Hello,

We make plastic and metal parts for garden machines, and now want a complete machine of our own: a robotic lawn mower for private gardens of up to 600 m². It mows inside a buried boundary wire and returns to a station to charge. We plan 20,000 a year on our own lines, and can pay for tooling that earns its cost back at that volume. This is a mid-priced product, so cost counts in every part, but it has to last for years outdoors.

It should run for two hours on a charge, climb a 40% slope, and cut at heights from 25 to 50 mm, set by hand in small steps without tools. It stays on the lawn from spring to autumn in sun and rain, and owners will hose it down, so we need IPX5. It must notice when it runs into something and when somebody lifts it. A stop control belongs on top, and the blades must stand still within 2 s of its use. EN 50636-2-107 applies.

One person carries it, so 8.5 kg is the limit. It has to fit within 600 x 400 x 280 mm, for our cartons and for storage in winter.

Two things exist already and will not change:

- The charging station supplies 21 V at 1.3 A. Its tongue is 70 mm wide and 20 mm high, centred 120 mm above the ground, and sticks out 40 mm. Two contact pads on its end face, each 10 mm wide, have their centres 57 mm apart.
- Our dealers stock a spare blade of 35 x 18 x 0.6 mm, with a 6.3 mm hole centred 8 mm from one end. The mower must use it, and the owner must be able to change it.

Please send us a design with your reasoning and a frank list of what is still open.

Kind regards

# The design

**What 600 m² and a 21 V station ask for**

The station's 21 V suits five lithium cells in series: 18 V nominal. With 2.5 Ah that is 45 Wh, so two hours allow a mean draw of 22.5 W. At 1.3 A the charge takes about 1.9 h plus its tail.

Three dealer blades on pivots at 72.5 mm radius reach 27 mm further, and their corners sweep a 200 mm circle. At 33 rpm a 206 mm wheel travels 0.36 m/s, so the mower sweeps about 256 m² an hour. Three runs a day pass over 1,500 m², two and a half times the lawn, which leaves room for a random path.

**Wheels, slope and balance**

I drive two rear wheels and let one caster trail in front. A steered front axle on the same 283 mm wheelbase, at 40 degrees of lock, turns on a radius of about 340 mm and needs a steering mechanism. Two driven wheels turn the mower on the spot.

I expect 7.3 kg, or 72 N. On 40% the slope takes 27 N and I allow 7 N for drag: 34 N x 0.103 m = 3.5 N m, or 1.8 N m per wheel. The bought gearmotors are rated at 2.5 N m and peak at 6, so one wheel can also do it alone for a moment. They lie in line across the tail; each is 90 mm long, which leaves 29 mm between their ends.

The wheel's centre stands 36 mm outside the outer of two 12 x 21 x 5 bearings, whose centres are only 8.2 mm apart. With the whole rear load on one wheel, 56 N when climbing, the outer bearing sees 56 x 44.5 / 8.2 = 304 N from the weight alone; drive and side forces add to it. Its static rating is about 1 kN, so there is room for knocks, but not for a long drop: if a drop test dents them, they must stand further apart.

Climbing, the nose must stay down. I estimate the centre of mass 94 mm ahead of the axle and 120 mm high. On 40% that leaves 11 N on the caster, and 9 N on 45%. The battery and the two 4 mm steel plates that clamp it, 0.81 kg at 249 mm ahead of the axle, supply 28 of those 94 mm. Over the axle they would leave about 4 N, and a brisk start would lift the nose. The plates are dead weight that I accept.

**A deck that stays level**

The blade motor drives the disc directly: 0.18 N m at 2,500 rpm is 47 W, far above the mean budget, so it may work that hard only in thick grass. To set the height I move the deck, not the whole mower. One swinging arm would be simplest, but with the disc's axis 100 mm from the pivot, 40 mm of travel tilts it 11.5 degrees each way, and the blades' tips rise and fall by 20 mm. Two parallel links, 64 mm long and 24 mm apart, keep it level.

A knob turns an acetal cam through 288 degrees: nine settings, 5 mm apart, from 20 to 60 mm. A steel finger on the deck merely rests on the cam, so the deck can ride up over a bump. If the shield's edge, 16 mm above the ground, meets a stump head on while the wheels slip at about 50 N, the lower link takes 50 x 108 / 24 = 225 N fore and aft, or 237 N along its 18 degree slope. That is 2 MPa in the glass-filled nylon links, 11 MPa in the 2 mm steel brackets and 17 MPa at the lower pin hole of the carrier's mast; all take it easily. The first blow is harder, and off centre it also twists them: that needs a test.

**Keeping a hose out of a moving machine**

Separate sealed boxes for motors, battery and boards would multiply joints and cable glands. I use one tub and one lid, with a silicone ring between them. Shaft seals guard the wheels and the caster, O-rings the knob and the motor faces, and a rubber bellows closes the gap round the deck. The blade shaft has only a labyrinth and the motor's sealed bearing; if the hose gets past them, it needs a shaft seal too.

The bellows pumps air: a mean radius of 56.5 mm over 40 mm is 0.4 L. The deck's 8 N makes about 8 mbar, at which the bought vent passes about 5 L/min, so the deck needs about 5 s to sink through its range. I accept that.

**A shell that feels**

Sensing collisions by motor current alone means pushing hard before noticing, and it says nothing about lifting. So the outer shell floats on four sprung posts, with 5 mm of travel fore and aft, the last 1.5 mm into rubber buffers. A magnet in the shell signals a bump. A magnet in each post signals a lift of up to 5 mm at that corner.

Then a steel hook under the rear bar catches the tub and carries it. With all 72 N on four ribs, the 17 x 2 mm strip sees 936 N mm / 11.3 mm³ = 83 MPa. A hard jerk could double that, close to yield, so it needs a test. So does carrying by the bar alone: the mower then hangs nose down and loads the posts and front buffers too. A mower that drops lands on somebody's feet, so the strip must be 3 mm thick: 936 N mm / 25.5 mm³ = 37 MPa, for 15 g more.

The stop cap is hinged behind, and two magnets under it work separate sensors. Its levers run from 71 mm at the front to 12 mm at the rear edge, so pressing at the rear takes six times the force. Whoever stops the mower in a fright may hit just that edge, so the cap's two springs must be softer, until a light push there is enough. Their force has to be worked out, as springs that are too soft let a jolt stop the mower.

In the nose, two sprung leaves meet the station's pads. The slot is 78 mm wide at the tongue's lower edge, 4 mm clear on each side, behind a bevel that leads the tongue in.

**Making 20,000 a year**

At this volume large plastic pieces should pay for injection moulds. A thermoformed shell would need nine cover seats, four post sockets and the hook's bosses glued in. Most pieces in the sun are ASA; tub, motor carrier and blade shield are PP-GF30; links, disc and caster fork are PA6-GF30; drive wheels are ABS, which sun makes brittle, so they must be ASA too. Moulding asks for even walls of about 3 mm, draft, and rounded inside corners. The round threads on the posts are parted along their axis, so no tool has to unscrew. Seals and bellows are moulded rubber, and the bellows has to stretch off its core.

Hook, brackets, clamp plates, blades, contacts and the height detent are stamped. Pins, caster stem and blade screws are cold headed. The wheel driver, a hexagon inside and out with a flange, is pressed and sintered. The disc hub is turned, with bore, pilot and seat cut in one chucking so that the disc runs true. Motors, pack, bearings, shaft seals, buffers, vent and standard screws are bought.

**Leads, assembly and service**

The long leads run along both tub walls in moulded forks, clear of the deck, and end in keyed plugs. The blade motor's lead has a loop for the deck's travel, and the lid's leads are long enough to lift it and unplug.

The tub takes buffers, contacts, caster, wheel drives, deck, main board and battery, in that order. The lid is built on the bench with knob, display, stop cap and posts. At the lowest setting the lower link lies on a rest in the tub and the finger stands in a gap of the cam, so the lid goes straight on. Wheels follow, then the shell snaps onto its posts and the hook is screwed on. The owner changes a blade from below with one screw. A new battery means hook, shell and 14 lid screws off: a workshop job.

**Check against the brief**

- 600 m²: met by sweep rate; coverage along the wire, which two coils in the nose sense, to be tested.
- Two hours: to be tested; it holds if the mean draw stays at 22.5 W and the pack is new. Three runs a day are 90 full charges a month, so its fade has to be worked out, and the pack enlarged if that is too fast.
- 40% slope: met for torque and balance. Grip, about 0.6 on the rear wheels uphill and up to 0.8 to hold back downhill, to be tested; if the wheels slip, their lugs must be deeper.
- Height of cut: met, 20 to 60 mm in 5 mm steps, by hand.
- IPX5 and years outdoors: to be tested.
- Bump and lift: provided, thresholds to be tested. A lift by tub or wheels does not move the posts, and only an inertial sensor on the main board can notice it.
- Blades still within 2 s: I estimate 1.6 s with the windings shorted; to be tested.
- EN 50636-2-107: to be tested.
- Mass: met, an estimated 7.3 kg of 8.5.
- Size: met, 537 x 349 x 243 mm over wheel covers and roof, within 600 x 400 x 280.
- Station: met with the tongue centred; the leaves touch at 120 mm height, 57 mm apart, and give 3 mm. With the tongue 4 mm to one side, one leaf rides at its pad's edge: to be tested.
- Dealer's blade: met, its 6.3 mm hole swings on a 6 mm shoulder.
- 20,000 a year: the processes suit it.
- Mid price: not costed; parts, moulds and the moulds' payback must be before release.

The model that follows still has the 2 mm hook, the stiffer stop springs and the ABS wheels. I will not release it until all three are changed.

design.py (build123d, millimetres) builds the pieces and their assembly, and ends with product, the parts list, where each made piece names the folder of its shop programs. Its other words: bodies: what moves as one, the first standing still; joins: how the copies of a body hold; joints: a tree, each at 0 in the pose drawn; flexible: thin and springy; stops: copies that meet at the end of a range; loops: pins that close a linkage; followers: pushed along until they touch; rolls: how it runs on the floor; springs: their two ends; cables: drawn only; order: each copy with the way it comes from, and how far; show: about six seconds of the product at work; along: threaded on before the wire is fixed; slings: cloth or cord fast to two bodies; bends: pressed aside as the other moves; in_place: wound, tied or threaded where it sits; yearly: how many are made in a year; spec: the ratings, loads, sizes and flows of such a product; drives: what moves each axis. Part 1 of 4:

FILE: design.py
"""Robotic lawn mower for 600 m2: two driven wheels, one caster, three blades on a floating deck, and a floating shell."""

import math
from functools import cache

from build123d import *

# The nose points to -y, the left side to +x, and y = 0 lies on the rear axle.

WALL, COVER_WALL = 3, 2.8
DRAFT, LEAST_DRAFT, SHUT_OFF = 1.5, 0.6, 3.5  # the last where a mould's halves shut on each other
COVE, RIB_COVE = 1.5, 1  # inside radii of the mouldings: between walls, and at the roots of ribs and bosses
SEAM = 0.3  # between the shell and the white cover
UP, DOWN = (0, 0, 1), (0, 0, -1)
PILOT, CLEAR = {2.9: 2.2, 3.5: 2.65, 4.2: 3.15}, {2.9: 3.2, 3.5: 3.9, 4.2: 4.6, 3: 3.4, 4: 4.5}  # holes for screws of that size

# Shell. Stations from nose to tail: the shoulder, the crease above it, and whether the wall has a corner there
SHELL_STATIONS = [
    ((0, -380, 150), (0, -375, 160), False), ((36, -375, 151), (34, -370, 162), False), ((72, -357, 153), (67, -351, 164), False),
    ((105, -331, 154), (100, -324, 165), False), ((133, -304, 154), (126, -298, 167), False), ((149, -278, 154), (140, -273, 171), False),
    ((154, -249, 154), (145, -248, 178), False), ((153, -205, 156), (144, -206, 190), False), ((152, -160, 159), (143.5, -174, 200), False),
    ((151.5, -123, 163), (143, -146, 209), True), ((147.5, -113, 164), (141.5, -136, 212), True),
    ((148, -84, 168), (146, -84, 212), True), ((127, 20, 174), (124, 20, 216), True),
    ((127, 60, 174), (124, 60, 216), False), ((125, 94, 174), (120, 91, 216), False), ((115, 118, 174), (108, 112, 217), False),
    ((96, 134, 174), (89, 125, 218), False), ((58, 142, 174), (56, 130, 219), False), ((0, 144, 174), (0, 131, 220), False)]
SHOULDER_BLEND = 12
# Roofs. Rows: y, height on the centre line, x and z of the knuckle, fall outside the knuckle in per cent
SHELL_ROOF = [(-392, 144, 26, 142, 50), (-346, 176, 46, 174, 46), (-322, 188, 55, 185, 43), (-295, 199, 65, 193, 42), (-258, 211, 77, 200, 37),
              (-226, 219, 89, 205, 37), (-192, 225, 104, 210, 37), (-160, 229, 119, 213, 35), (-125, 232, 128, 216, 35), (-80, 234, 128, 217, 37),
              (-35, 234, 112, 223, 46), (0, 233, 100, 227, 50), (45, 231, 94, 227, 44), (100, 225, 88, 224, 32), (164, 212, 82, 211, 30)]
# The cover's rows end in the depth of the channel that runs inside each knuckle
COVER_ROOF = [(-390, 153, 22, 152, 40, 0), (-360, 176, 38, 173, 44, 0), (-345, 185, 45, 182, 50, 0.2), (-320, 197, 55, 194, 60, 0.6), (-290, 209, 66, 204, 70, 1.2),
              (-260, 218, 77, 213, 78, 1.8), (-228, 226, 90, 221, 84, 2.5), (-190, 232, 105, 229, 90, 3), (-160, 236, 115, 234, 92, 3.5), (-120, 238, 121, 238, 94, 3.5),
              (-80, 239, 121, 241, 96, 3.5), (-35, 238, 114, 243, 92, 3.5), (0, 236, 107, 243, 84, 3), (30, 235, 101, 243, 74, 2.5), (70, 232, 92, 242, 62, 1.5),
              (105, 228, 84, 241, 58, 0.5), (145, 223, 76, 239, 56, 0)]
CHANNEL = [(0, 0), (0.25, 0), (0.45, 0), (0.6, 0.25), (0.75, 1), (0.88, 0.7), (1, 0)]  # shares of the knuckle's x, and of the depth
# White cover. Its edge: x, y, height of the shell there, top of the lip, and whether it has a corner
COVER_EDGE = [(0, -378, 141, 160, False), (28, -374, 141, 161, False), (46, -362, 150, 167, False), (56, -343, 172, 177, False),
              (72, -301, 188, 193, False), (91, -246, 199, 205, False), (115, -193, 207, 213, False), (135, -149, 210, 216, False),
              (142, -118, 211, 217, False), (142, -86, 212, 218, False), (134, -50, 213, 222, False), (123, -5, 216, 227, False),
              (119, 35, 217, 227, False), (119, 68, 216, 224, False), (116, 92, 216, 223, False), (104, 111, 217, 225, False),
              (85, 122, 220, 229, True), (40, 124, 221, 229, False), (0, 124, 221, 229, False)]
# The opening between its horns: x, y, top of the lip, corner
COVER_OPENING = [(0, -227, 223, False), (27, -225, 223, False), (46, -213, 225, False), (56, -188, 229, False), (62, -139, 234, False),
                 (64, -79, 236, False), (61, -19, 236, False), (54, 40, 234, False), (49, 74, 232, True), (76, 118, 231, True),
                 (78, 160, 231, True), (0, 160, 231, False)]
COVER_BLEND, OPENING_BLEND = 6, 3
# The shell's rim round the console: its upper edge, its lower edge, corner
CONSOLE_RIM = [((0, -226, 219), (0, -206, 212), False), ((27, -224, 218), (22, -204, 212), False), ((45, -212, 219), (38, -197, 213), False),
               ((55, -188, 222), (46, -179, 216), False), ((61, -139, 228), (51, -137, 221), False), ((63, -79, 230), (53, -79, 222), False),
               ((60, -19, 230), (52, -19, 222), False), ((54, 30, 230), (50, 20, 221), False), ((50, 63, 229), (47, 46, 220), True),
               ((0, 63, 229), (0, 46, 220), False)]
RIM_LIP = 4
# Nose slot: x and z of the bevel's outer edge, and of the opening
SLOT = [((0, 91), (0, 103), False), ((22, 91), (18, 103), False), ((38, 93), (31, 104), False), ((48, 102), (39, 110), True), ((84, 190), (60, 190), True)]
SLOT_BEVEL, SLOT_BACK = 6.5, -338
NOSE_BOTTOM = 141  # of the white tongue in the slot
# Ledge along the skirt: its outer edge, and where it runs into the wall
LEDGE = [((77, -360, 74), (72, -356, 77)), ((109, -347, 69), (102, -335, 75)), ((141, -317, 68), (132, -308, 74)), ((158, -287, 69), (149, -282, 75)),
         ((163, -254, 73), (155, -252, 78)), ((163, -205, 84), (155, -205, 89)), ((161, -150, 95), (152, -150, 99)), ((160, -130, 100), (151, -130, 104)),
         ((159, -104, 119), (150, -104, 123))]
LEDGE_NOSE = (-14, -4, 0)  # its front end slants toward the nose as it falls
LEDGE_SCOOP = ((161, -142, 73), (155.5, -110, 85))  # tip and inner corner of the facet before the wheel
# Brow over a wheel. Rows: y, x and z of the lower crease, x and z of the upper crease, z at the white cover
BROW = [(-88, 145.5, 196, 143, 207, 211), (-58, 160, 214, 154, 226, 226), (-30, 164, 224, 158, 236, 233), (5, 165, 229, 158, 240, 236), (40, 159, 225, 152, 236, 234)]
BROW_CHAMFER = 9
TAIL_BAND = (173, 3, 1.4)  # its height, the rise of its bevel, how far it stands out
SKIRT = [(-430, 61), (-340, 58), (-290, 53), (-240, 51), (-114, 46)]  # y and z of the lower edge
ARCH = [(-110, 116), (-104, 147), (-93, 170), (-66, 197), (-38, 213), (0, 220), (42, 212), (84, 186), (104, 157)]
ARCH_END, ARCH_X = (112, 126), 110
BROW_ROOT_X, BROW_ROOT_Z = 136, 212  # inboard the arch ends at this height, so that the roof runs on into the brow
TAIL_EDGE = [(113.5, 85), (122, 85), (127, 97), (200, 103)]  # y and z of the lower edge behind the wheels
# Rear bar: x, y, corner
BAR = [(0, 112, False), (100, 112, True), (118, 117, True), (163, 116, True), (163, 131, True), (158, 138, True), (120, 147, False), (72, 153, False), (0, 155, False)]
BAR_TOP, BAR_BEVEL = 128, 6
TOOTH_PITCH, TOOTH_GAP, TOOTH_DEPTH, TEETH_END = 5.4, 2.2, 2.4, -268
COVER_SCREWS = [(0, -322), *((side * x, y) for x, y in ((80, -205), (98, -100), (88, -10), (86, 92)) for side in (1, -1))]
COVER_BOSS, COVER_WELL_DEPTH = 7.4, 9

# Drive wheels, built about z with the outer face up
WHEEL_R, WHEEL_WIDTH, WHEEL_INNER_X = 103, 40, 132
DRUM_R, DRUM_BORE_R, WHEEL_WEB, WHEEL_PARTING = 92, 88, (14, 17), 16
LUGS, LUG_ROOT, LUG_TIP, LUG_PHASE, BAND_R = 24, 5.2, 2.4, 25, 96
CAP_R, CAP_SKIRT, CAP_POCKET, CAP_WALL, SPOKES = 87.3, 17, 6.5, 2.4, 5
CAP_BEAD, CAP_BEAD_DEPTH, CATCH_WIDTH = 0.5, 14.5, 12
PETAL = [(23, 7), (38, 14), (53, 21), (78, 19.5), (80.5, 8)]  # half of a large pocket: along the radius, across
WEDGE = [(32, 3.6), (62, 11), (77.5, 20), (80.5, 6)]  # half of a small one
CAP_PHASE, CAP_RING_R, CAP_HUB, CAP_NOTCH = 77, 13, (25, 2), (18, 3)  # the hub's radius and rise; where a notch begins, and half its width
SHAFT_D, SHAFT_HEX, WHEEL_HUB_D, WHEEL_HUB, WHEEL_RIBS, WHEEL_RIB_TIP, WHEEL_RING_R = 12, 10, 25, (1, 19), 10, 4, 46
DRIVER_HEX, DRIVER_FLANGE, WHEEL_WASHER = 17, (25, 2.5), (8.4, 24, 2)  # the steel driver in the hub, and the washer that is clamped on it

# Console
CONSOLE_Z, KNOB_Y = 205, -151
KNOB_R, KNOB_VALLEY_R, KNOB_FLANGE_R, KNOB_H, KNOB_FLANGE, KNOB_LOBES, KNOB_WALL = 31, 23.5, 34, 20, 2.6, 6, 2.3
KNOB_CROWN, KNOB_SCALLOP, KNOB_GROOVE = (20, 3), (35.5, 11, 19, 5), (6, 20, 2.2, 0.8)  # the lobes fall from that radius, by that much; a scallop's centre, radii and depth; a groove's ends, half width and depth
KNOB_HEX, KNOB_HEX_END = 11, -9
HEIGHTS, HEIGHT_STEP, STEP_ANGLE = 9, 5, 36
SCALE_RING, TICKS = (34.5, 41.5, 1.2), (35.8, 39.8, 1.4, 0.4)  # radii and rise; from and to radius, width, depth
FENCE_X, FENCE = 57.5, [(-172, CONSOLE_Z - 1), (-160, 212), (18, 212), (30, CONSOLE_Z - 1)]  # along each side: y and z
PANEL, PANEL_RISE = (-42, 42, -108, -49), 1
WINDOW_Y, WINDOW, WINDOW_CORNER, WINDOW_HOLE, WINDOW_T = -87, (68, 29), 7, (54, 21), 1.6
WINDOW_GATE = (32, 1.8, 0.6)  # the stub of the gate under its glued border: x, diameter and most height
KEY_XS, KEY_Y, KEY_D, KEY_RISE = (-27, -9, 9, 27), -60, 9, 0.8
KEYPAD, KEYPAD_T = (38, 9), 1.5  # half its width and depth
KEY_HOLE_D, KEY_FOOT_D = 9.4, 10.1  # the foot of a key is squeezed into its hole and seals it
# Stop cap: its side and front outlines, from its lower edge
STOP_Y, STOP_Z = -3, 208
STOP_SIDE = [(-30, 0), (-29.5, 9), (-23, 21), (-17, 23), (-12, 31), (13, 27), (24, 16), (29, 0)]
STOP_FRONT = [(41.5, 0), (41, 9), (24, 32)]
STOP_BEVELS = [((24, -23, 21), (1, -1, 1)), ((24, 20, 20), (1, 1, 1.2))]  # on the sloping corners: a point of each, and the way that it faces
STOP_TAPER, STOP_WALL, STOP_BLEND = 4, 2.2, 2
STOP_TAB, STOP_SPRING_X, STOP_SPIGOT, STOP_SPRING = (14, 30, 3.5, 1.6), 18, (5.8, 3), (7.6, 0.6, 11, 15.5)
STOP_HINGE_Y, STOP_ARM_T, TRUNNION, STOP_MAGNETS = 38, 2.8, (3, 5.5), [(12, -19), (-12, -19)]  # the cap swings on two arms behind it
STOP_SWING = math.degrees(math.asin((STOP_Z - CONSOLE_Z) / (STOP_HINGE_Y - STOP_Y - STOP_SIDE[0][0] + STOP_TAB[2])))
BEZEL, BEZEL_TOP, BEZEL_WALL = (-48, 48, -43, 44), 212, 2.2
BEZEL_SCREWS = [(x, y) for x in (-43, 43) for y in (-38, 39)]
BEZEL_PEG = 2  # how far its bosses reach into the lid
RAIN_PINS, RAIN_PIN, RAIN_PIN_Z, RAIN_PAD = [(-5.5, 37), (5.5, 37)], (3, 20), 194, (-11, 11, 32.5, 41.5)

# Chassis: the tub and its lid
PLAN, PLAN_R = [(-40, -328), (40, -328), (106, -268), (106, 104), (-106, 104), (-106, -268)], 16
TUB_WALL, LID_WALL, TUB_DRAFT, JOINT_Z, LID_Z = 3.5, 3, 1, 140, 156
NOSE_FLOOR, DECK_FLOOR, REAR_FLOOR = 96, 86, 56
FLOOR = [(-350, NOSE_FLOOR), (-212, NOSE_FLOOR), (-208, DECK_FLOOR), (-26, DECK_FLOOR), (-24, REAR_FLOOR), (130, REAR_FLOOR)]
GROOVE, GROOVE_COVE, RIM_OUT, RIM_DEPTH, SEAL = (0, 4.6, 4), 0.7, 6.8, 6.5, (3, 5)  # the groove's edges and depth; the seal's width and free height
EAR_D, EAR_OUT, EAR_W, GUSSET_T = 8.2, 10, 13.6, 2  # the screws stand that far outside the plan
LID_EARS = [(50, -332.5, -66), (99, -288, -47.7), (116, -215, 0), (116, -130, 0), (116, -50, 0), (116, 60, 0), (50, 114, 90)]  # x, y and the way that each points
LID_SCREWS = [(side * x, y) for x, y, _ in LID_EARS for side in (1, -1)]
ISLAND, ISLAND_R = (-62, 62, -201, 48), 18
VENT_AT, USB_AT, VENT_HOLE, USB_HOLE = (-52, 85), (26, 81), 12, 16
VENT_RING = (12, 1.5)
CORNER_GUARD, GUARD_FOOT = (82, 100, 92, 119), 66  # hollow blocks at the tub's tail, behind the wheels
LOOM_X, LOOM_Z, LOOM_FORKS, FORK_SLOT = 91, 130, (-200, -65), (4.2, 117.5, 133)  # where the looms run along the walls; the width, floor and top of the slots that hold them
# Wheel drives
MOUNT_X, MOUNT_R, MOUNT_T, MOUNT_BOSS = 104.6, 29, 3.6, (8.2, 9)
MOUNT_SCREWS = [(31, 15), (-31, 15), (-17, -30), (17, -30)]
SPIGOT_D, NOSE_D, NOSE_END, MOUNT_RING = 47, 28, 21.5, (50, 2)
GEARBOX, GEAR_MOTOR, GEARBOX_PCD = (42, 42), (36, 48), 35
NYLON_M3, NYLON_M4 = (3.2, 7, 0.5), (4.3, 9, 0.8)  # washers that seal the screws which pass through a wall
WASHER_SEAT = NYLON_M3[1] + 0.6  # the flat under each gearmotor screw's washer
SEAT_GRIP = 0.09  # how much smaller a bearing's seat is than its ring
WHEEL_BEARING, WHEEL_BEARINGS_Z, LIP_SEAL = (12, 21, 5), (0.4, 8.6), (12, 22, 7)  # bearing 6801
JOURNAL_PLAY = 0.03  # the gearmotor's shaft is ground to f7, and slides into the bearings by hand
# Rubber buffers on outriggers of the tub: the shell meets them after 3.5 mm, well before its arches reach the wheels
BUFFER, BUFFER_STUD, BUFFER_Z, BUFFER_WASHER = (20, 16.8, 10, 1.5), (6, 15), 129, (6.4, 12, 1.6)
OUTRIGGERS = [(92.8, -319.9, -47.7, 29.5), (25, 127.4, 90, 23.4)]  # x and y of the seat, the way that it faces, and its reach from the plan
OUTRIGGER_W, OUTRIGGER_T, OUTRIGGER_FOOT = 25, 2.6, 113
# The hook under the rear bar catches the toes of the rear outriggers, and carries the chassis
TOE = [(0, JOINT_Z), (3, 126), (17.5, 118), (17.4, OUTRIGGER_FOOT)]  # from the seat backward, and height
HOOK, HOOK_R, HOOK_T, HOOK_SCREWS = (-57, 57, 133, 150), 3, 2, [(51, 144.5), (-51, 144.5)]
# Battery in the nose, under two steel plates: together they keep the caster down on a 45 % slope
PACK, PACK_Y, PACK_Z, PACK_PLAY, PACK_SOCKET = (100, 70, 22), -249, NOSE_FLOOR + TUB_WALL + 1, 0.7, (14, 12, 10)
PAD, PAD_T, CLAMP, CLAMP_R, CLAMP_T, CLAMP_PLATES = (90, 28), 3, (-64, 64, PACK_Y - 34, PACK_Y + 34), 6, 4, 2
CLAMP_Z, CLAMP_SCREWS = PACK_Z + PACK[2] + PAD_T, [(x, PACK_Y + y) for x in (-55, 55) for y in (-25, 25)]
LEAD_D, WIRE_D, WIRE_X = 4, 1.6, 1.3
# Boards
BOARD_T = 1.6
MAIN_BOARD, MAIN_BOARD_Z, MAIN_SCREWS = (-93, 93, 27, 98), 76, [(x, y) for x in (-46, 46) for y in (32, 90)]
MAIN_RESTS = [(-78, 80), (-76, 42)]  # posts under the plugs at the board's end
FRONT_POST_Y, REAR_POST_Y, SENSOR_BOARD_Z = -262, 55, 143
NOSE_BOARD, NOSE_SCREWS = (-56, 56, -305, -253), [(-30, -261), (30, -261), (0, -281)]
TAIL_BOARD, TAIL_SCREWS = (-70, 70, 50, 64), [(-45, 58), (45, 58)]
DISPLAY_BOARD, DISPLAY_BOARD_Z = (-40, 40, -106, 28), 194.4
DISPLAY_SCREWS = [(side * x, y) for x, y in ((35, -101), (33, -45), (33, 22)) for side in (1, -1)]
LCD = (58, 26, 4.5)
MAIN_PLUGS = {"pack": (0, 57), "left": (24, 34), "right": (-24, 34), "blade": (64, 34), "charge": (-85, 34), "sensors": (-88, 66), "tail": (-88, 86), "display": (-70, 92)}
SENSOR_PLUG, TAIL_PLUG, DISPLAY_PLUG, RAIN_PLUG = (-26, -290), (-28, 57), (-19, 12), (0, 21)
# Caster
CASTER_Y, TRAIL, CASTER_R, CASTER_WIDTH = -301, 18, 35, 26
CASTER_BEARING, CASTER_BEARINGS_Z, TOWER, TOWER_D = (8, 22, 7), (97.5, 124), (90, 131), 28  # bearing 608
FORK_CROWN, FORK_BOSS, FORK_BOSS_D = (78, 81.5), (75, 89), 14
AXLE_BEARING, AXLE_SHIM, CASTER_HUB, AXLE_GRIP = (6, 19, 6), (6, 12, 1), (25, 32), 41.4  # bearing 626; the hub's diameter and width
STEM_COLLAR_D, STEM_TOP, STEM_CLIP = 12, 134.5, (7, 14, 0.9)
STEM_GROOVE = [CASTER_BEARINGS_Z[1] + CASTER_BEARING[2] - FORK_BOSS[0] + z for z in (0, STEM_CLIP[2] + 0.05)]
PIN_D, PIN_GRIP, PIN_HEAD, PIN_TIP, PIN_CLIP = 6, 34.2, (9, 1.8), 2.5, (5, 11, 0.7)
# Charging contacts behind the nose slot
HOLDER, HOLDER_Z, HOLDER_WALL = (35, 12, 22), 120, 2.4  # half its width and height, its depth
HOLDER_SCREW_X, CONTACT_X, CONTACT_T, CONTACT_W, CONTACT_STOP = 29.5, 7, 0.3, 10, 3.8  # the leaves give 3 mm before the dock meets the stops
CONTACT_PATH = [9, (22, 2), 17.5, (-62, 1.6), 2]  # straights, and bends with their inside radius
CONTACT_EAR = (2.6, 2.5, 1)  # two ears hold each leaf back, bent: their height over the face, their length and their overlap
GROMMET_X, GROMMET_HOLE = -15, 14  # beside the caster's tower, and wide enough for the charging lead's plug
# Posts that carry the shell, from the top of their pads on the lid
POSTS, POST_Z = [(68, FRONT_POST_Y), (-68, FRONT_POST_Y), (82, REAR_POST_Y), (-82, REAR_POST_Y)], LID_Z + 1.5
BUMP, LIFT, POST_WELL, POST_SCREW_Y, POST_RING = 5, 5, (17.6, 16.5), 15.5, (20, 1.5)
PLUNGER_D, PLUNGER_FLANGE, STUD_D, STUD_LENGTH = 11, (16.6, 2.5), 8.9, 5
LIFT_SPRING = (15.6, 0.8, 14, 19)  # outside, wire, fitted and free length
BEND_R, BEND_WIRE, BEND_PITCH, BEND_TURNS, BEND_SPRING_Z = 4.7, 1.6, 2.4, 7, 7.5  # two turns at each end are screwed onto a stud
BEND_LENGTH = BEND_TURNS * BEND_PITCH + BEND_WIRE
POST_CAP_R, POST_CAP_T, POST_COLLAR, BALL_D, NECK_D, BALL_Z = 13.5, 3.2, (15.4, 7), 9, 6, 194
SOCKET_D, SOCKET_WELL, BOOT_T, BOOT_D, BOOT_FOLD = 13, 19, 0.8, 14.5, 4
MAGNET, BUMP_MAGNET, BUMP_MAGNET_Z = (6, 3), (10, 3), 159
LIFT_MAGNET, LIFT_MAGNET_Z = (6, 6), -13.5  # just above its sensor, so that all of the lift takes it away

# Cutting deck; its pieces are built from the plane of the blades, about the disc's axis
LINK_Y, LINK_LENGTH, LINK_EYE_D, LINK_HALF, PIVOT_Y = 36, 64, 12, 5.4, -38
MID_HEIGHT, CUT_HEIGHT = 40, 20  # the links are level at the first; the deck stands at its lowest setting, on the rest under its lower link
LINK_DROP = math.asin((MID_HEIGHT - CUT_HEIGHT) / LINK_LENGTH)
DECK_Y, LINK_REST_Y = PIVOT_Y - LINK_LENGTH * math.cos(LINK_DROP) - LINK_Y, -58
BLADE, BLADE_EYE, BLADE_PIVOT_R, BLADE_BEVEL = (35, 18, 0.6), 8, 72.5, 15  # the usual spare blade; the tips sweep a circle of 200
SHOULDER, SCREW_HEAD, SCREW_SOCKET, SCREW_THREAD, BLADE_WASHER = (6, 1.2), (10, 2.4), (3, 2), 6, (4.3, 9, 0.8)
DISC_R, DISC_T, DISC_DISH, DISC_SEAT = 82, 3, (24, 56), 9.7
HUB_D, HUB_TOP, HUB_PILOT, HUB_RECESS, HUB_PCD, SET_SCREW_Z = 36, 19.5, (14, 6), (18, 17), 26, 13.3
SPINDLE_D, SPINDLE_SHOULDER_D, SPINDLE_FLAT, BLADE_MOTOR, BLADE_MOTOR_PCD = 8, 10, 0.5, (48, 45), 32
SPINDLE_END, HUB_WASHER = HUB_PILOT[1] + 0.4, (4.3, 12, 1)
SHIELD_R, SHIELD_TOP, SHIELD_EDGE, SHIELD_T, SHIELD_HOLE_R, SHIELD_SCREW_R = 106, 21, -4, 3, 21.5, 35
BELLOWS_T, BELLOWS_FOLD, BELLOWS_BEAD, COLLAR_R, COLLAR_T, COLLAR_TOP = 0.8, 10, (39.2, 44, 1.9), 66, 2.6, 96
MOTOR_RING = (40, 1.5)
TIE_W, TIE_Z = 4.8, COLLAR_TOP - CUT_HEIGHT - 4.85
CARRIER_R, CARRIER_FLOOR, CARRIER_RIM, MAST_TOP = 47, (22.5, 25.7), 36, 128.5
MAST_Y, MAST_WEB, MAST_COVE, CHEEK_X, LINK_PINS_Z, FINGER_Z, FINGER = (26, 42), 2.8, 1.4, 13.6, (80, 104), 124, (6, 3.2, 10)
BRACKET_T, BRACKET_W, BRACKET_Z, BRACKET_FOOT = 2, 24, 99, 18
BRACKET_X = BRACKET_FOOT + PIN_GRIP / 2 - 0.1 - BRACKET_T
BRACKET_SCREWS = [(side * (PIN_GRIP / 2 + 9), PIVOT_Y + y) for side in (1, -1) for y in (-6, 6)]
# Height cam under the knob, and its detent
CAM_R, CAM_DRUM_R, CAM_WALL, CAM_TOP, CAM_FLAT, CAM_GAP = 37.5, 25, 3, 194, 7, 8
KNOB_TURN = (HEIGHTS - 1) * STEP_ANGLE
CAM_STEM_D, CAM_STEM_TOP, LUG_RADII = 16, 208, (12.3, 15.6)
CAM_RING, GLAND, LEAD_IN = (CAM_STEM_D, 2), (19.3, CAM_TOP + 1.8, CAM_TOP + 4.5), 20  # the O-ring; its bore in the lid, between the cam's collar and the bore's floor; the cone before it
NOTCH_R, NOTCH_DEPTH, NOTCH_RADIUS = 2.1, 1, 20
LEAF_T, LEAF_W, LEAF_Z, LEAF_PATH = 0.4, 7, 197, [21, (-8, 1.6), 14.5, (-32, 1.6), 1.1, (80, 1.6), 1.5]
LEAF_SCREWS = [(x, KNOB_Y - NOTCH_RADIUS) for x in (-34, -26.5)]


def cone(height, angle=DRAFT):
    """How much a drafted face leans over that height."""
    return height * math.tan(math.radians(angle))


def rod(at, way, d, length):
    return Solid.make_cylinder(d / 2, length, Plane(at, z_dir=way))


def peg(x, y, root, tip, d, angle=1.0):
    """An upright boss or core pin from height root to height tip, d across at its tip."""
    way, length = (0, 0, math.copysign(1, tip - root)), abs(tip - root)
    return Solid.make_cone(d / 2 + cone(length, angle), d / 2, length, Plane((x, y, root), z_dir=way)) if angle else rod((x, y, root), way, d, length)


def pilot(x, y, mouth, floor, screw):
    """The cored hole for a thread-forming screw."""
    return peg(x, y, mouth, floor, PILOT[screw] - cone(abs(floor - mouth), LEAST_DRAFT), LEAST_DRAFT)


def turned(profile, arc=360):
    """An outline of radii and heights, turned about z."""
    return Solid.revolve(Face(Wire.make_polygon([(r, 0, z) for r, z in profile])), arc, Axis.Z)


def inset(points, by):
    """A closed anticlockwise outline, moved in."""
    ring = [Vector(p) for p in points]
    return [(p.X, p.Y) for p in shifted(ring, outward(ring, range(len(ring))), -by)]


def outline(points, radius, out, z):
    face = Face(Wire.make_polygon([(x, y, z) for x, y in inset(points, -out)]))
    return (face.fillet_2d(radius + out, face.vertices()) if radius else face).outer_wire()


def slab(points, radius, *levels):
    """A drafted prism on an anticlockwise outline with round corners. Each level is a height and how far the outline stands out there."""
    return Solid.make_loft([outline(points, radius, out, z) for z, out in levels], ruled=True)


def oblong(x0, x1, y0, y1):
    return [(x0, y0), (x1, y0), (x1, y1), (x0, y1)]


def rib(start, end, root, tip, thickness, angle=0.6):
    """An upright rib between two points of the plan, that thick at its tip."""
    a, b = Vector(start), Vector(end)
    side = Vector((a - b).Y, (b - a).X).normalized() * (thickness / 2)
    return slab([(p.X, p.Y) for p in (a - side, b - side, b + side, a + side)], 0, (root, cone(abs(tip - root), angle)), (tip, 0))


def polar(radius, angle):
    return radius * math.cos(math.radians(angle)), radius * math.sin(math.radians(angle))


def around(shape, count, start=0):
    return [shape.rotate(Axis.Z, start + k * 360 / count) for k in range(count)]


def both(half):
    """Stations from the centre line round the left side to the centre line, carried on round the right."""
    return [Vector(p) for p in half] + [Vector(-p[0], p[1], p[2]) for p in map(tuple, half[-2:0:-1])]


def corners_of(flags):
    half = list(flags)
    return [k for k, flag in enumerate(half + half[-2:0:-1]) if flag]


def outward(ring, corners=()):
    """The level direction out of an anticlockwise ring at each station, mitred at its corners."""
    ways = []
    for k, p in enumerate(ring):
        a, b = p - ring[k - 1], ring[(k + 1) % len(ring)] - p
        a, b = Vector(a.Y, -a.X).normalized(), Vector(b.Y, -b.X).normalized()
        ways.append((a + b) / (1 + a.dot(b)) if k in corners else (a + b).normalized())
    return ways


def shifted(ring, ways, out=0.0, up=0.0):
    return [p + w * out + Vector(0, 0, up) for p, w in zip(ring, ways)]


def levelled(ring, ways, z, angle=DRAFT):
    """The ring carried to height z on a face that leans in as it rises."""
    return [Vector(p.X, p.Y, z) + w * cone(p.Z - z, angle) for p, w in zip(ring, ways)]


def rails(ring, corners, guide):
    """Splines through a ring's stations from corner to corner, paced like the guide ring."""
    edges = []
    for a, b in zip(corners, corners[1:] + [corners[0] + len(ring)]):
        run = [k % len(ring) for k in range(a, b + 1)]
        pace = [0.0]
        for i, k in zip(run, run[1:]):
            pace.append(pace[-1] + (guide[k] - guide[i]).length)
        points = [ring[k] for k in run]
        edges.append(Edge.make_spline(points, parameters=pace) if len(run) > 2 else Edge.make_line(*points))
    return edges


def faceted(rings, corners, guide):
    """A solid of ruled facets from ring to ring; the first and the last ring are flat."""
    edges = [rails(ring, corners, guide) for ring in rings]
    faces = [Face.make_surface_from_curves(a, b) for low, high in zip(edges, edges[1:]) for a, b in zip(low, high)]
    return Solid(Shell(faces + [Face(Wire(edges[0])), Face(Wire(edges[-1]))])).fix()


def blended(body, point, radius):
    """The body, with the edge through that point rounded."""
    return body.fillet(radius, [min(body.edges(), key=lambda edge: edge.distance_to(point))])


def creases(body):
    """Each edge between two faces, and the angle by which the surface turns there: it is negative in an inside corner."""
    sides = {}
    for face in body.faces():
        for edge in face.edges():
            sides.setdefault(edge, []).append(face.normal_at(edge @ 0.5))
    turn = lambda edge, a, b: math.copysign(a.get_angle(b), a.cross(b).dot(edge % 0.5))
    return [(edge, turn(edge, *normals)) for edge, normals in sides.items() if len(normals) == 2]


def inside_corners(body, least=30):
    return ShapeList(edge for edge, turn in creases(body) if turn < -least)


def coved(room, above):
    """The room inside a moulding, with its corners rounded above that height."""
    return room.fillet(COVE, [edge for edge, turn in creases(room) if turn > 45 and (edge @ 0.5).Z > above])


def off_axis(edge):
    """How far the middle of an edge lies from the z axis."""
    return math.hypot((edge @ 0.5).X, (edge @ 0.5).Y)


def between(rows, y):
    """The row at y, on curves through the given rows that never overshoot them."""
    rates = [[(v - u) / (b[0] - a[0]) for u, v in zip(a, b)] for a, b in zip(rows, rows[1:])]
    slopes = [rates[0], *([2 * p * q / (p + q) if p * q > 0 else 0 for p, q in zip(a, b)] for a, b in zip(rates, rates[1:])), rates[-1]]
    k = max(min(sum(r[0] <= y for r in rows), len(rows) - 1) - 1, 0)
    h = rows[k + 1][0] - rows[k][0]
    t = (y - rows[k][0]) / h
    return [(1 + 2 * t) * (1 - t) ** 2 * a + t * (1 - t) ** 2 * h * p + t * t * (3 - 2 * t) * b + t * t * (t - 1) * h * q
            for a, b, p, q in zip(rows[k], rows[k + 1], slopes[k], slopes[k + 1])]


def roof_height(rows, x, y):
    _, top, knuckle, z, fall, *depth = between(rows, y)
    share = abs(x) / knuckle
    return top + (z - top) * share ** 2 - sum(depth) * between(CHANNEL, share)[1] if share < 1 else z - (abs(x) - knuckle) * fall / 100


def roof(rows, wall=0.0, lift=0.0, reach=185, sections=19):
    """All that lies under a crowned roof, or under its inner face."""
    wires = []
    for k in range(sections):
        y, top, x, z, fall, *depth = between(rows, rows[0][0] + (rows[-1][0] - rows[0][0]) * k / (sections - 1))
        climb = between(rows, y + 1)[1] - top
        crown, flank = wall * math.hypot(1, climb) - lift, wall * math.hypot(1, climb, fall / 100) - lift
        left, right, eaves = Vector(x, y, z - flank), Vector(-x, y, z - flank), z - flank - (reach - x) * fall / 100
        sides = Wire.make_polygon([right, (-reach, y, eaves), (-reach, y, 0), (reach, y, 0), (reach, y, eaves), left], close=False)
        arc = Edge.make_bezier(left, (0, y, 2 * (top - crown) - (z - flank)), right)
        if depth:
            shares = [-s for s, _ in CHANNEL[:0:-1]] + [s for s, _ in CHANNEL]
            arc = Edge.make_spline([Vector(-s * x, y, roof_height(rows, s * x, y) - crown - (flank - crown) * s * s) for s in shares], parameters=shares)
        wires.append(Wire([arc, *sides.edges()]))
    return Solid.make_loft(wires)


def pair(shape):
    return [shape, shape.mirror(Plane.YZ)]


def shell_wall(wall):
    """The upright wall and the band above its shoulder."""
    shoulder, crease = (both([s[k] for s in SHELL_STATIONS]) for k in (0, 1))
    corners = corners_of(s[2] for s in SHELL_STATIONS)
    ways = outward(shoulder, corners)
    low = shifted(shoulder, ways, -wall, -0.3 * wall)
    high = [p + (c - s) * (1 + 16 / (c.Z - s.Z)) for p, s, c in zip(low, shoulder, crease)]
    body = faceted([levelled(low, ways, 30 - wall), low, high, levelled(high, ways, 270)], corners, shoulder)
    return body if wall else blended(body, shoulder[0], SHOULDER_BLEND)


def nose_y(x, z):
    """Where the outer face of the nose lies."""
    y, shoulder = between([s[0] for s in SHELL_STATIONS[:6]], x)[1:]
    return y - cone(shoulder - z)


def nose_slot(wall):
    """The bevelled slot that the charging tongue enters; with wall, the back of its bevel."""
    outer, inner = ([Vector(x, nose_y(x, z) + depth, z) for x, z in (s[k] for s in SLOT)] for k, depth in ((0, 0), (1, SLOT_BEVEL)))
    outer, inner = (both(half + [Vector(0, half[-1].Y, half[-1].Z)]) for half in (outer, inner))
    corners, back = corners_of([s[2] for s in SLOT] + [False]), Vector(0, 1.25 * wall, 0)
    flare = [o + (o - i) * (1.1 if wall else 0.3) + back for o, i in zip(outer, inner)]
    throat = [i + (i - o) * (0.15 if wall else 0) + back for o, i in zip(outer, inner)]
    end = [Vector(p.X * 0.5, SLOT_BACK - 7, 150 + (p.Z - 150) * 0.5) if wall else Vector(p.X, SLOT_BACK + cone(p.Z - 190, 4), p.Z) for p in throat]
    return faceted([[Vector(p.X, -400, p.Z) for p in flare], flare, throat, end], corners, outer)


def console_well(wall):
    """The dished rim round the console; with wall, the underside of the rim and its lip."""
    upper, lower = (both([s[k] for s in CONSOLE_RIM]) for k in (0, 1))
    corners = corners_of(s[2] for s in CONSOLE_RIM)
    ways = outward(lower, corners)
    edge = shifted(lower, ways, wall, -0.5 * wall)
    brim = [e + (u - l) * 1.35 for e, u, l in zip(edge, upper, lower)]
    lip = shifted(edge, ways, -cone(RIM_LIP, 4), 0.5 * wall - RIM_LIP)
    below = [shifted(lip, ways, -2 * wall), levelled(shifted(lip, ways, -2 * wall), ways, 200, -4)] if wall else []
    rings = [levelled(brim, ways, 262, -4), brim, edge] + ([lip] + below if wall else [levelled(edge, ways, 196, -4)])
    return faceted(rings, corners, upper)


def skirt_ledge(wall):
    """The ledge along the left skirt, less the facet before the wheel."""
    edge, root = ([Vector(s[k]) for s in LEDGE] for k in (0, 1))
    inside = [Vector(112, -98, 124), Vector(48, -338, 80)]
    corners = [0, len(LEDGE) - 1, len(LEDGE), len(LEDGE) + 1]
    ways = outward(edge + inside, corners)
    low = shifted(edge + inside, ways, -wall, -0.8 * wall)
    high = [p + (r - e) * 1.7 for p, e, r in zip(low, edge, root)] + shifted(low, ways, -3, 4)[-2:]
    foot = levelled(low, ways, 32 - wall, 2)
    ledge = faceted([[foot[0] + Vector(LEDGE_NOSE), *foot[1:]], low, high, levelled(high, ways, 135 - wall, 3)], corners, edge + inside)
    tip, corner = (Vector(p) - Vector(wall, 0, wall) for p in LEDGE_SCOOP)
    along, down = (corner - tip) * 1.5, Vector(22, 0, -18)
    floor = [tip - along * 0.3, tip + along, tip + along + down * 1.5, tip - along * 0.3 + down * 0.4]
    return ledge - Solid.extrude(Face(Wire.make_polygon(floor)), Vector(-2, -3, 70))


def cover_plan(out, angle=3.0):
    """The white cover's outline, with the bevel round its edge."""
    edge, lip = (both([(s[0], s[1], s[k]) for s in COVER_EDGE]) for k in (2, 3))
    corners = corners_of(s[4] for s in COVER_EDGE)
    ways = outward(edge, corners)
    foot = shifted(edge, ways, out)
    if angle < 0:
        return faceted([levelled(foot, ways, 120, angle), levelled(foot, ways, 268, angle)], corners, edge)
    top = [Vector(f.X, f.Y, t.Z + 0.4 * out) - w * cone(t.Z - f.Z, angle) for f, t, w in zip(foot, lip, ways)]
    bevel = shifted(top, ways, -22 - out, 26.7 + out)
    body = faceted([levelled(foot, ways, 125 + out, angle), top, bevel, levelled(bevel, ways, 266)], corners, edge)
    return body if out else blended(body, top[0], COVER_BLEND)


def cover_opening(wall):
    lip = both([s[:3] for s in COVER_OPENING])
    corners = corners_of(s[3] for s in COVER_OPENING)
    ways = outward(lip, corners)
    top = shifted(lip, ways, wall, -0.4 * wall)
    bevel = shifted(top, ways, 10, 10)
    body = faceted([levelled(top, ways, 190, -5), top, bevel, levelled(bevel, ways, 275, -5)], corners, lip)
    return body if wall else blended(body, top[0], OPENING_BLEND)


def brow(wall):
    """The brow over the left wheel."""
    wires = []
    for k in range(7):
        y, x1, z1, x2, z2, z3 = between(BROW, BROW[0][0] + (BROW[-1][0] - BROW[0][0]) * k / 6)
        points = [(x1 - wall + cone(z1 - 140), 140), (x1 - wall, z1 - 0.4 * wall), (x2 - 0.5 * wall, z2 - 1.1 * wall), (108, z3 + 1 - 1.1 * wall), (108, 140)]
        wires.append(Wire.make_polygon([(x, y + (k / 3 - 1) * (cone(z1 - z, 3) - wall), z) for x, z in points]))
    y, x1, z1, x2, z2, z3 = BROW[-1]
    body = Solid.make_loft(wires)
    for at, way in (((x2, y - BROW_CHAMFER, z2), (0.12, 1, 0.9)), ((x1, y - BROW_CHAMFER, z1), (1, 1, 0.3))):
        body = body.split(Plane(Vector(at) - Vector(way).normalized() * wall, z_dir=way), Keep.BOTTOM)
    return body - cover_plan(SEAM + 0.3 + wall, -1.5)


def tail_band():
    """The lower part of the tail stands a little proud of the wall."""
    height, rise, proud = TAIL_BAND
    shoulder = both([s[0] for s in SHELL_STATIONS])
    corners = corners_of(s[2] for s in SHELL_STATIONS)
    ways = outward(shoulder, corners)
    low = [Vector(p.X, p.Y, height - 2) + w * (proud - 0.3) for p, w in zip(shoulder, ways)]
    band = faceted([levelled(low, ways, TAIL_EDGE[0][1] - 5, DRAFT), low, shifted(low, ways, -1.7 * proud, 1.7 * rise)], corners, shoulder)
    return band.split(Plane.XZ.offset(-50), Keep.BOTTOM)


def rear_bar(wall):
    ring, corners = both([(x, y, 0) for x, y, _ in BAR]), corners_of(s[2] for s in BAR)
    ways = outward(ring, corners)
    levels = ((70 - wall, -0.4), (BAR_TOP - BAR_BEVEL - 0.5 * wall, 1), (BAR_TOP - wall, BAR_BEVEL - 1.5 - 0.6 * wall))
    return faceted([shifted(ring, ways, -wall - lean, z) for z, lean in levels], corners, ring)


@cache
def under_shell(reach=210):
    """All that lies below the shell's lower edge and in its arches."""
    at = lambda x, points: [Vector(x, y, z) for y, z in points]
    sill = Wire.make_polygon(at(-reach, [SKIRT[-1], ARCH[0], ARCH_END, *TAIL_EDGE, (TAIL_EDGE[-1][0], 0), (SKIRT[0][0], 0), SKIRT[0]]), close=False)
    low = Solid.extrude(Face(Wire([Edge.make_spline(at(-reach, SKIRT)), *sill.edges()])), Vector(2 * reach, 0, 0))
    bow = Wire([Edge.make_spline(at(ARCH_X, [*ARCH, ARCH_END])), Edge.make_line(*at(ARCH_X, [ARCH_END, ARCH[0]]))])
    root = slab(oblong(0, BROW_ROOT_X, ARCH[0][0], ARCH_END[0]), 0, (BROW_ROOT_Z, 0), (BROW_ROOT_Z + 10, 10))
    return low.fuse(*pair(Solid.extrude(Face(bow), Vector(reach - ARCH_X, 0, 0)) - root))


@cache
def tooth_gaps():
    """The notches of the comb along the front of the skirt."""
    ledge = Edge.make_spline([Vector(s[0][:2]) for s in LEDGE])
    nose = Edge.make_spline([Vector(x, nose_y(x, SKIRT[1][1])) for x in (0, 18, 36, 54, LEDGE[0][0][0] - 5)])
    gaps = []
    for line, start, lean in ((nose, TOOTH_PITCH / 2, -1), (ledge, TOOTH_PITCH / 2, -0.8)):
        for k in range(int((line.length - start) / TOOTH_PITCH) + 1):
            s = (start + k * TOOTH_PITCH) / line.length
            p, way = line @ s, line % s
            if p.Y < TEETH_END:
                z = between(SKIRT, p.Y)[1]
                at = Plane((p.X + way.Y * lean, p.Y - way.X * lean, z - 2), x_dir=way, z_dir=(0, 0, 1))
                gaps += pair(Solid.extrude_taper(Face.make_rect(TOOTH_GAP + 0.7, 7, at), Vector(0, 0, TOOTH_DEPTH + 2), 6))
    return gaps


def hook_pilots():
    return [pilot(x, y, OUTRIGGER_FOOT - LIFT, BAR_TOP - WALL, 4.2) for x, y in HOOK_SCREWS]


def cover_seat(x, y):
    """The height at which a boss of the white cover stands in the shell."""
    return round(roof_height(SHELL_ROOF, x, y)) - COVER_WELL_DEPTH


@cache
def shell_wells():
    """Wells for the cover's bosses, the posts' sockets and the bump magnet; and their backs, with the hook's bosses."""
    wells = [(x, y, cover_seat(x, y), COVER_BOSS + 0.6, CLEAR[3.5]) for x, y in COVER_SCREWS] + [(x, y, BALL_Z, SOCKET_WELL, SOCKET_D) for x, y in POSTS]
    cuts = [turned([(0, z - WALL - 1), (hole / 2, z - WALL - 1), (hole / 2, z), (d / 2, z), (d / 2 + cone(250 - z, 2), 250), (0, 250)]).rotate(Axis.Z, -90).translate((x, y, 0))
            for x, y, z, d, hole in wells]
    cuts.append(peg(0, FRONT_POST_Y, 250, BUMP_MAGNET_Z + BUMP_MAGNET[1] + 2, BUMP_MAGNET[0] - 0.6, 2))
    backs = [peg(x, y, 250, z - WALL, d + 4.6, 2) for x, y, z, d, _ in wells]
    backs.append(peg(0, FRONT_POST_Y, 250, BUMP_MAGNET_Z, BUMP_MAGNET[0] + 3.6, 2) - rod((0, FRONT_POST_Y, BUMP_MAGNET_Z - 1), UP, BUMP_MAGNET[0] + 0.1, BUMP_MAGNET[1] + 1))
    backs += [peg(x, y, BAR_TOP - 1, OUTRIGGER_FOOT - LIFT, 8) + rib((x, y), (x, y + 7.5), BAR_TOP - 1, OUTRIGGER_FOOT - LIFT + 0.5, 5) for x, y in HOOK_SCREWS]
    return cuts, backs


@cache
def shell_outside():
    body = (shell_wall(0) & roof(SHELL_ROOF)).fuse(*pair(skirt_ledge(0)), *pair(brow(0)), tail_band(), rear_bar(0))
    return blended(body, (0, SHELL_STATIONS[-1][0][1], BAR_TOP), COVE) - nose_slot(0) - console_well(0)


@cache
def shell_room():
    ledge = blended(skirt_ledge(WALL), Vector(LEDGE[4][0]) - Vector(WALL, 0, WALL), COVE)
    body = coved(shell_wall(WALL) & roof(SHELL_ROOF, WALL), NOSE_BOTTOM).fuse(*pair(ledge), *pair(coved(brow(WALL), BROW[0][4])), coved(rear_bar(WALL), TAIL_EDGE[0][1]))
    body = (body - nose_slot(WALL) - console_well(WALL)).cut(*shell_wells()[1])
    well = lambda edge: edge.is_closed and (edge @ 0.5).Z > BUMP_MAGNET_Z + BUMP_MAGNET[0]
    rim = lambda p: abs(p.X) < 1 and p.Z > CONSOLE_Z and not CONSOLE_RIM[0][1][1] < p.Y < CONSOLE_RIM[-1][1][1]
    return body.fillet(COVE, [edge for edge, turn in creases(body) if turn > 25 and (well(edge) or rim(edge @ 0.5))])  # at the wells' roots, and under the console's rim


def make_shell():
    with BuildPart() as shell:
        add(shell_outside())
        add(under_shell(), mode=Mode.SUBTRACT)
        add(shell_room(), mode=Mode.SUBTRACT)
        add(shell_wells()[0] + hook_pilots(), mode=Mode.SUBTRACT)
        add(tooth_gaps(), mode=Mode.SUBTRACT)
    return shell.part

@cache
def under_cover():
    """All that lies below the white cover's lower edge; its tongue reaches down into the nose slot."""
    (x1, z1), (x2, z2) = SLOT[-2][1], SLOT[-1][1]
    low = x1 + (x2 - x1) * (NOSE_BOTTOM - z1) / (z2 - z1)
    tongue = Wire.make_polygon([(x, -420, z) for x, z in ((low - 0.6, NOSE_BOTTOM), (x2 - 0.6, z2), (0.6 - x2, z2), (0.6 - low, NOSE_BOTTOM))])
    pocket = Solid.extrude(Face(tongue), Vector(0, 100, 0)).split(Plane((0, SLOT_BACK + 2, z2), z_dir=(0, 1, -0.45)), Keep.BOTTOM)  # it ends before its sides run out to an edge
    return roof(SHELL_ROOF, lift=SEAM) - pocket


@cache
def cover_outside():
    return (cover_plan(0) & roof(COVER_ROOF)) - cover_opening(0)


@cache
def cover_room():
    body, (y, _, x, z, *_) = roof(COVER_ROOF, COVER_WALL), COVER_ROOF[9]
    for side in (1, -1):
        body = blended(body, (side * x, y, z), COVE)  # under the knuckles
    body = ((cover_plan(-COVER_WALL) & body) - cover_opening(COVER_WALL)).cut(*cover_bosses())
    on_boss = lambda p: p.Z > NOSE_BOTTOM and min(math.dist((p.X, p.Y), at) for at in COVER_SCREWS) < COVER_BOSS
    return body.fillet(RIB_COVE, [edge for edge, turn in creases(body) if turn > 60 and on_boss(edge @ 0.5)])


def cover_bosses():
    return [peg(x, y, 255, cover_seat(x, y), COVER_BOSS, 0.6) for x, y in COVER_SCREWS]


def cover_pilots():
    return [pilot(x, y, cover_seat(x, y) - 1, roof_height(COVER_ROOF, abs(x) + 2, y - 2) - COVER_WALL, 3.5) for x, y in COVER_SCREWS]


def make_white_cover():
    with BuildPart() as cover:
        add(cover_outside())
        add(cover_room(), mode=Mode.SUBTRACT)
        add(under_cover().cut(*cover_bosses()), mode=Mode.SUBTRACT)
        add(cover_pilots(), mode=Mode.SUBTRACT)
    return cover.part


def catch_windows():
    """Under each catch of a wheel the web is open, for the steel that forms the catch. Its three free sides are tapered."""
    top = WHEEL_WIDTH - CAP_BEAD_DEPTH + 0.7
    level = lambda z, lean, draft: Wire.make_polygon([(x, y, z) for x, y in oblong(DRUM_BORE_R - 4 - lean, DRUM_BORE_R + 0.25 + draft, -CATCH_WIDTH / 2 - lean, CATCH_WIDTH / 2 + lean)])
    return around(Solid.make_loft([level(-1, cone(top + 1, SHUT_OFF), 0.3), level(top, 0, 0)], ruled=True), SPOKES, 180 / WHEEL_RIBS)


def make_wheel():
    low, high = WHEEL_WEB
    top, catch = WHEEL_WIDTH - 1.2, WHEEL_WIDTH - CAP_BEAD_DEPTH + 0.7
    with BuildPart() as wheel:
        with BuildSketch(Plane.XZ):
            Polygon((DRUM_BORE_R + 0.25, 0), (DRUM_R - 0.3, 0), (DRUM_R, low), (BAND_R, low), (BAND_R, high), (DRUM_R, high), (DRUM_R - 0.4, top),
                    (DRUM_BORE_R + 0.4, top), (DRUM_BORE_R, high), (0, high), (0, low), (DRUM_BORE_R, low), align=None)
        revolve()
        add([peg(0, 0, low, WHEEL_HUB[0] + DRIVER_FLANGE[1], WHEEL_HUB_D), peg(0, 0, high, WHEEL_HUB[1], WHEEL_HUB_D)])
        add(turned([(WHEEL_RING_R - 1.3, low), (WHEEL_RING_R - 1.1, 3), (WHEEL_RING_R + 1.1, 3), (WHEEL_RING_R + 1.3, low)]))
        add(around(rib((WHEEL_HUB_D / 2 - 1, 0), (DRUM_BORE_R + 1, 0), low, WHEEL_RIB_TIP, 2.2), WHEEL_RIBS))
        add(around(rib((WHEEL_HUB_D / 2 + 5, 0), (DRUM_BORE_R + 1, 0), high, WHEEL_WIDTH - CAP_SKIRT, 2.2), WHEEL_RIBS))  # the cover stands on these
        fillet([edge for edge in inside_corners(wheel.part) if off_axis(edge) < DRUM_R - 1 and WHEEL_RIB_TIP + 0.1 < (edge @ 0.5).Z < WHEEL_WIDTH - CAP_SKIRT - 0.1], COVE)
        for end, phase in ((top - 0.4, 0), (0.4, 180 / LUGS)):  # two staggered rows of lugs
            rows = [(WHEEL_PARTING, WHEEL_R, 0), (end + math.copysign(3, WHEEL_PARTING - end), WHEEL_R - 0.3, 0.25), (end, WHEEL_R - 2.5, 0.3)]
            lug = Solid.make_loft([Wire.make_polygon([(DRUM_R - 1.2, lean - LUG_ROOT / 2, z), (r, lean - LUG_TIP / 2, z), (r, LUG_TIP / 2 - lean, z), (DRUM_R - 1.2, LUG_ROOT / 2 - lean, z)])
                                   for z, r, lean in rows], ruled=True)
            add(around(lug, LUGS, phase))
        barb = turned([(CAP_R, catch), (DRUM_BORE_R + 1, catch), (DRUM_BORE_R + 1, catch + 6), (DRUM_BORE_R + 0.4, catch + 6), (CAP_R, catch + 1)], 6)
        add(around(barb, SPOKES, 180 / WHEEL_RIBS - 3))
        add(catch_windows(), mode=Mode.SUBTRACT)
        with BuildSketch():
            RegularPolygon(DRIVER_HEX / 2 - 0.04, 6, major_radius=False)
        extrude(amount=WHEEL_HUB[1], mode=Mode.SUBTRACT)
    return wheel.part


def make_wheel_driver():
    """The nut clamps it against the shaft's shoulder; the wheel sits on its hexagon, between its flange and the washer."""
    (start, end), (flange, thick) = WHEEL_HUB, DRIVER_FLANGE
    with BuildPart() as driver:
        with BuildSketch(Plane.XY.offset(start)):
            Circle(flange / 2)
        extrude(amount=thick)
        add(slab(hexagon(DRIVER_HEX), 0, (start + thick, 0), (end - 0.5, 0)))
        add(slab(hexagon(DRIVER_HEX), 0, (end - 0.5, -0.25), (end, -0.7)))  # its lead-in ends in a flat, for the punch
        with BuildSketch():
            RegularPolygon(SHAFT_HEX / 2 + 0.03, 6, major_radius=False)
        extrude(amount=end, mode=Mode.SUBTRACT)
    return driver.part


def cap_pockets(wall):
    """The pockets between the spokes of a wheel cover; with wall, their backs."""
    pockets = []
    for half, phase, lean in ((PETAL, 180 / SPOKES, 4.4), (WEDGE, 0, 3)):
        points = [(u, -v) for u, v in half] + half[::-1]
        pocket = slab(points, 0, (CAP_HUB[1] + 0.5, 1.2 + 0.6 * wall), (-CAP_POCKET - wall, 0.4 + 0.6 * wall - lean))
        pockets += around(pocket.fillet(CAP_WALL / 2 + wall, pocket.edges().group_by(Axis.Z)[0]), SPOKES, phase)
    return pockets


def cap_hub(wall):
    """The raised hub of a wheel cover, notched where each spoke leaves it; with wall, its back."""
    (r, rise), (start, half) = CAP_HUB, CAP_NOTCH
    hub = turned([(0, -wall - 0.5), (r + 0.5 - wall, -wall - 0.5), (r - 2 - wall, rise - wall), (0, rise - wall)])
    notch = slab([(start, -half), (r + 3, -half - 2.5), (r + 3, half + 2.5), (start, half)], 0, (-wall - 1, 0.6 * wall - 0.5), (rise + 1, 0.6 * wall + 1.5))
    return hub.cut(*around(notch, SPOKES))


def make_wheel_cover():
    """Its face lies at z = 0."""
    with BuildPart() as cover:
        with BuildSketch(Plane.XZ):
            Polygon((0, 0), (0, -CAP_SKIRT), (CAP_R - 0.8, -CAP_SKIRT), (CAP_R + CAP_BEAD, -CAP_BEAD_DEPTH), (CAP_R + CAP_BEAD - 0.02, 0.6 - CAP_BEAD_DEPTH),
                    (CAP_R - 0.1, 0.6 - CAP_BEAD_DEPTH),
                    (CAP_R - 0.3, -1.2), (CAP_R - 1.5, 0), align=None)
        revolve()
        split(bisect_by=Plane.YZ.offset(CAP_R), keep=Keep.BOTTOM)  # a flat on the bead keeps the gate's stub off the wheel
        add(cap_hub(0))
        add(cap_pockets(0), mode=Mode.SUBTRACT)
        add((peg(0, 0, -CAP_SKIRT - 1, -CAP_WALL, 2 * (CAP_R - CAP_WALL - 0.4)) + cap_hub(CAP_WALL)).cut(*cap_pockets(CAP_WALL)), mode=Mode.SUBTRACT)
        fillet(inside_corners(cover.part).filter_by_position(Axis.Z, -CAP_WALL - 0.01, -CAP_WALL + 0.01), CAP_WALL / 2)
        add(Pos(0, 0, CAP_HUB[1]) * turned([(CAP_RING_R - 3, -0.5), (CAP_RING_R + 0.4, -0.5), (CAP_RING_R - 0.7, 0.7), (CAP_RING_R - 1.9, 0.7)]))
    return cover.part


def knob_outline(z, less):
    """Six flat-tipped lobes with round valleys between them."""
    edges, pitch, tip = [], 360 / KNOB_LOBES, 11 - less * 1.6
    at = lambda r, a: Vector(*polar(r - less, a + 90), z)
    for k in range(KNOB_LOBES):
        a = k * pitch
        edges.append(Edge.make_three_point_arc(at(KNOB_R - 0.8, a - tip), at(KNOB_R, a), at(KNOB_R - 0.8, a + tip)))
        edges.append(Edge.make_three_point_arc(at(KNOB_R - 0.8, a + tip), at(KNOB_VALLEY_R, a + pitch / 2), at(KNOB_R - 0.8, a + pitch - tip)))
    return Wire(edges)


def hexagon(flats):
    return [polar(flats / math.sqrt(3), 60 * k) for k in range(6)]


def knob_body(wall):
    """The lobes fall toward their tips, and the valleys between them are scalloped."""
    (flat, fall), (centre, low, high, depth), top = KNOB_CROWN, KNOB_SCALLOP, KNOB_H - 1.15 * wall
    lobes = Solid.make_loft([knob_outline(1 - wall, wall), knob_outline(top + 1, wall + 0.65)], ruled=True)
    crown = turned([(0, -2), (KNOB_R + 1, -2), (KNOB_R + 1, top - fall), (flat, top), (0, top)])
    scallop = Pos(centre, 0) * turned([(0, top - depth), (low, top - depth), (high, top + 0.5), (0, top + 0.5)])
    return (lobes & crown).cut(*around(scallop, KNOB_LOBES))


def make_knob():
    ceiling, (start, end, half, depth) = KNOB_H - 1.15 * KNOB_WALL, KNOB_GROOVE
    with BuildPart() as knob:
        Cone(KNOB_FLANGE_R, KNOB_FLANGE_R - 0.8, KNOB_FLANGE, align=(Align.CENTER, Align.CENTER, Align.MIN))
        add(knob_body(0))
        add(around(slab(oblong(start, end, -half, half), 1.8, (KNOB_H - depth, -0.8), (KNOB_H + 0.2, 0.2)), KNOB_LOBES, 90), mode=Mode.SUBTRACT)
        add(slab([(0, -KNOB_FLANGE_R + 0.9), (2.2, -KNOB_R + 1), (-2.2, -KNOB_R + 1)], 0, (1, 0), (KNOB_FLANGE + 1, -0.2)))  # pointer
        ribs = around(rib((4, 0), (KNOB_R, 0), ceiling + 0.5, CAM_STEM_TOP - CONSOLE_Z + 0.5, 1.3), 3, 90)
        add(knob_body(KNOB_WALL).cut(*ribs), mode=Mode.SUBTRACT)
        add(slab(hexagon(KNOB_HEX), 0, (ceiling + 0.5, 0.3), (KNOB_HEX_END, 0)))
        add(pilot(0, 0, KNOB_HEX_END, ceiling, 4.2), mode=Mode.SUBTRACT)
    return knob.part


def stop_body(wall):
    side = inset([(y, z or -6) for y, z in STOP_SIDE[::-1]], wall)
    front = inset([(x, z or -6) for x, z in STOP_FRONT + [(-x, z) for x, z in STOP_FRONT[::-1]]], wall)
    ends = [Wire.make_polygon([(x - math.copysign(less, x), y, z + 0.3) for x, z in front]) for y, less in ((-35, 0), (35, STOP_TAPER))]
    body = Solid.extrude(Face(Wire.make_polygon([(-50, y, z) for y, z in side])), Vector(100, 0, 0)) & Solid.make_loft(ends, ruled=True)
    for side in (1, -1):
        for (x, y, z), way in STOP_BEVELS:
            way = Vector(side * way[0], *way[1:]).normalized()
            body = body.split(Plane(Vector(side * x, y, z) - way * wall, z_dir=way), Keep.BOTTOM)
    body = body.split(Plane.XY.offset(-wall), Keep.TOP)
    return body if wall else body.fillet(STOP_BLEND, [edge for edge in body.edges() if edge.center().Z > 1])


def make_stop_cap():
    inner, outer, reach, thickness = STOP_TAB
    seat, hinge_y, (spigot, long) = CONSOLE_Z + STOP_SPRING[2] - STOP_Z, STOP_HINGE_Y - STOP_Y, STOP_SPIGOT
    with BuildPart() as cap:
        add(stop_body(0))
        add(pair(slab(oblong(inner, outer, STOP_SIDE[0][0] - reach, STOP_SIDE[0][0] + 1), 0, (0, 0), (thickness, -0.05))))  # tabs under the bezel
        add(pair(slab(oblong(inner, outer, STOP_SIDE[-1][0] - 3.4, hinge_y), 0, (-STOP_ARM_T / 2, -0.05), (0, 0), (STOP_ARM_T / 2, -0.05))))
        add(pair(rod((inner + 0.2, hinge_y, 0), (1, 0, 0), TRUNNION[0], outer - inner + TRUNNION[1])))
        posts = [peg(x, 0, 32, seat, STOP_SPRING[0], 0.6) + peg(x, 0, seat, seat - long, spigot) - peg(x, 0, seat - long, 26, 3.2, 0.5) for x in (-STOP_SPRING_X, STOP_SPRING_X)]
        holder = peg(0, 0, 32, 0.4, MAGNET[0] + 3.2, 0.6) - peg(0, 0, 0, 20, MAGNET[0] - 1.4, 0.6) - rod((0, 0, 0), UP, MAGNET[0] + 0.1, MAGNET[1] + 0.4)
        room = stop_body(1.5 * STOP_WALL).solid().offset_3d([], STOP_WALL / 2)  # its corners are rounded with half the wall
        add(room.cut(*posts, *(Pos(x, y - STOP_Y) * holder for x, y in STOP_MAGNETS)), mode=Mode.SUBTRACT)
    return cap.part


def bezel_opening():
    front, back = STOP_FRONT[0][0] - 0.3, STOP_FRONT[0][0] - STOP_TAPER + 0.3
    y0, y1 = STOP_Y + STOP_SIDE[0][0] + 0.2, STOP_Y + STOP_SIDE[-1][0] - 1.7
    return [(-front, y0), (front, y0), (back, y1), (-back, y1)]
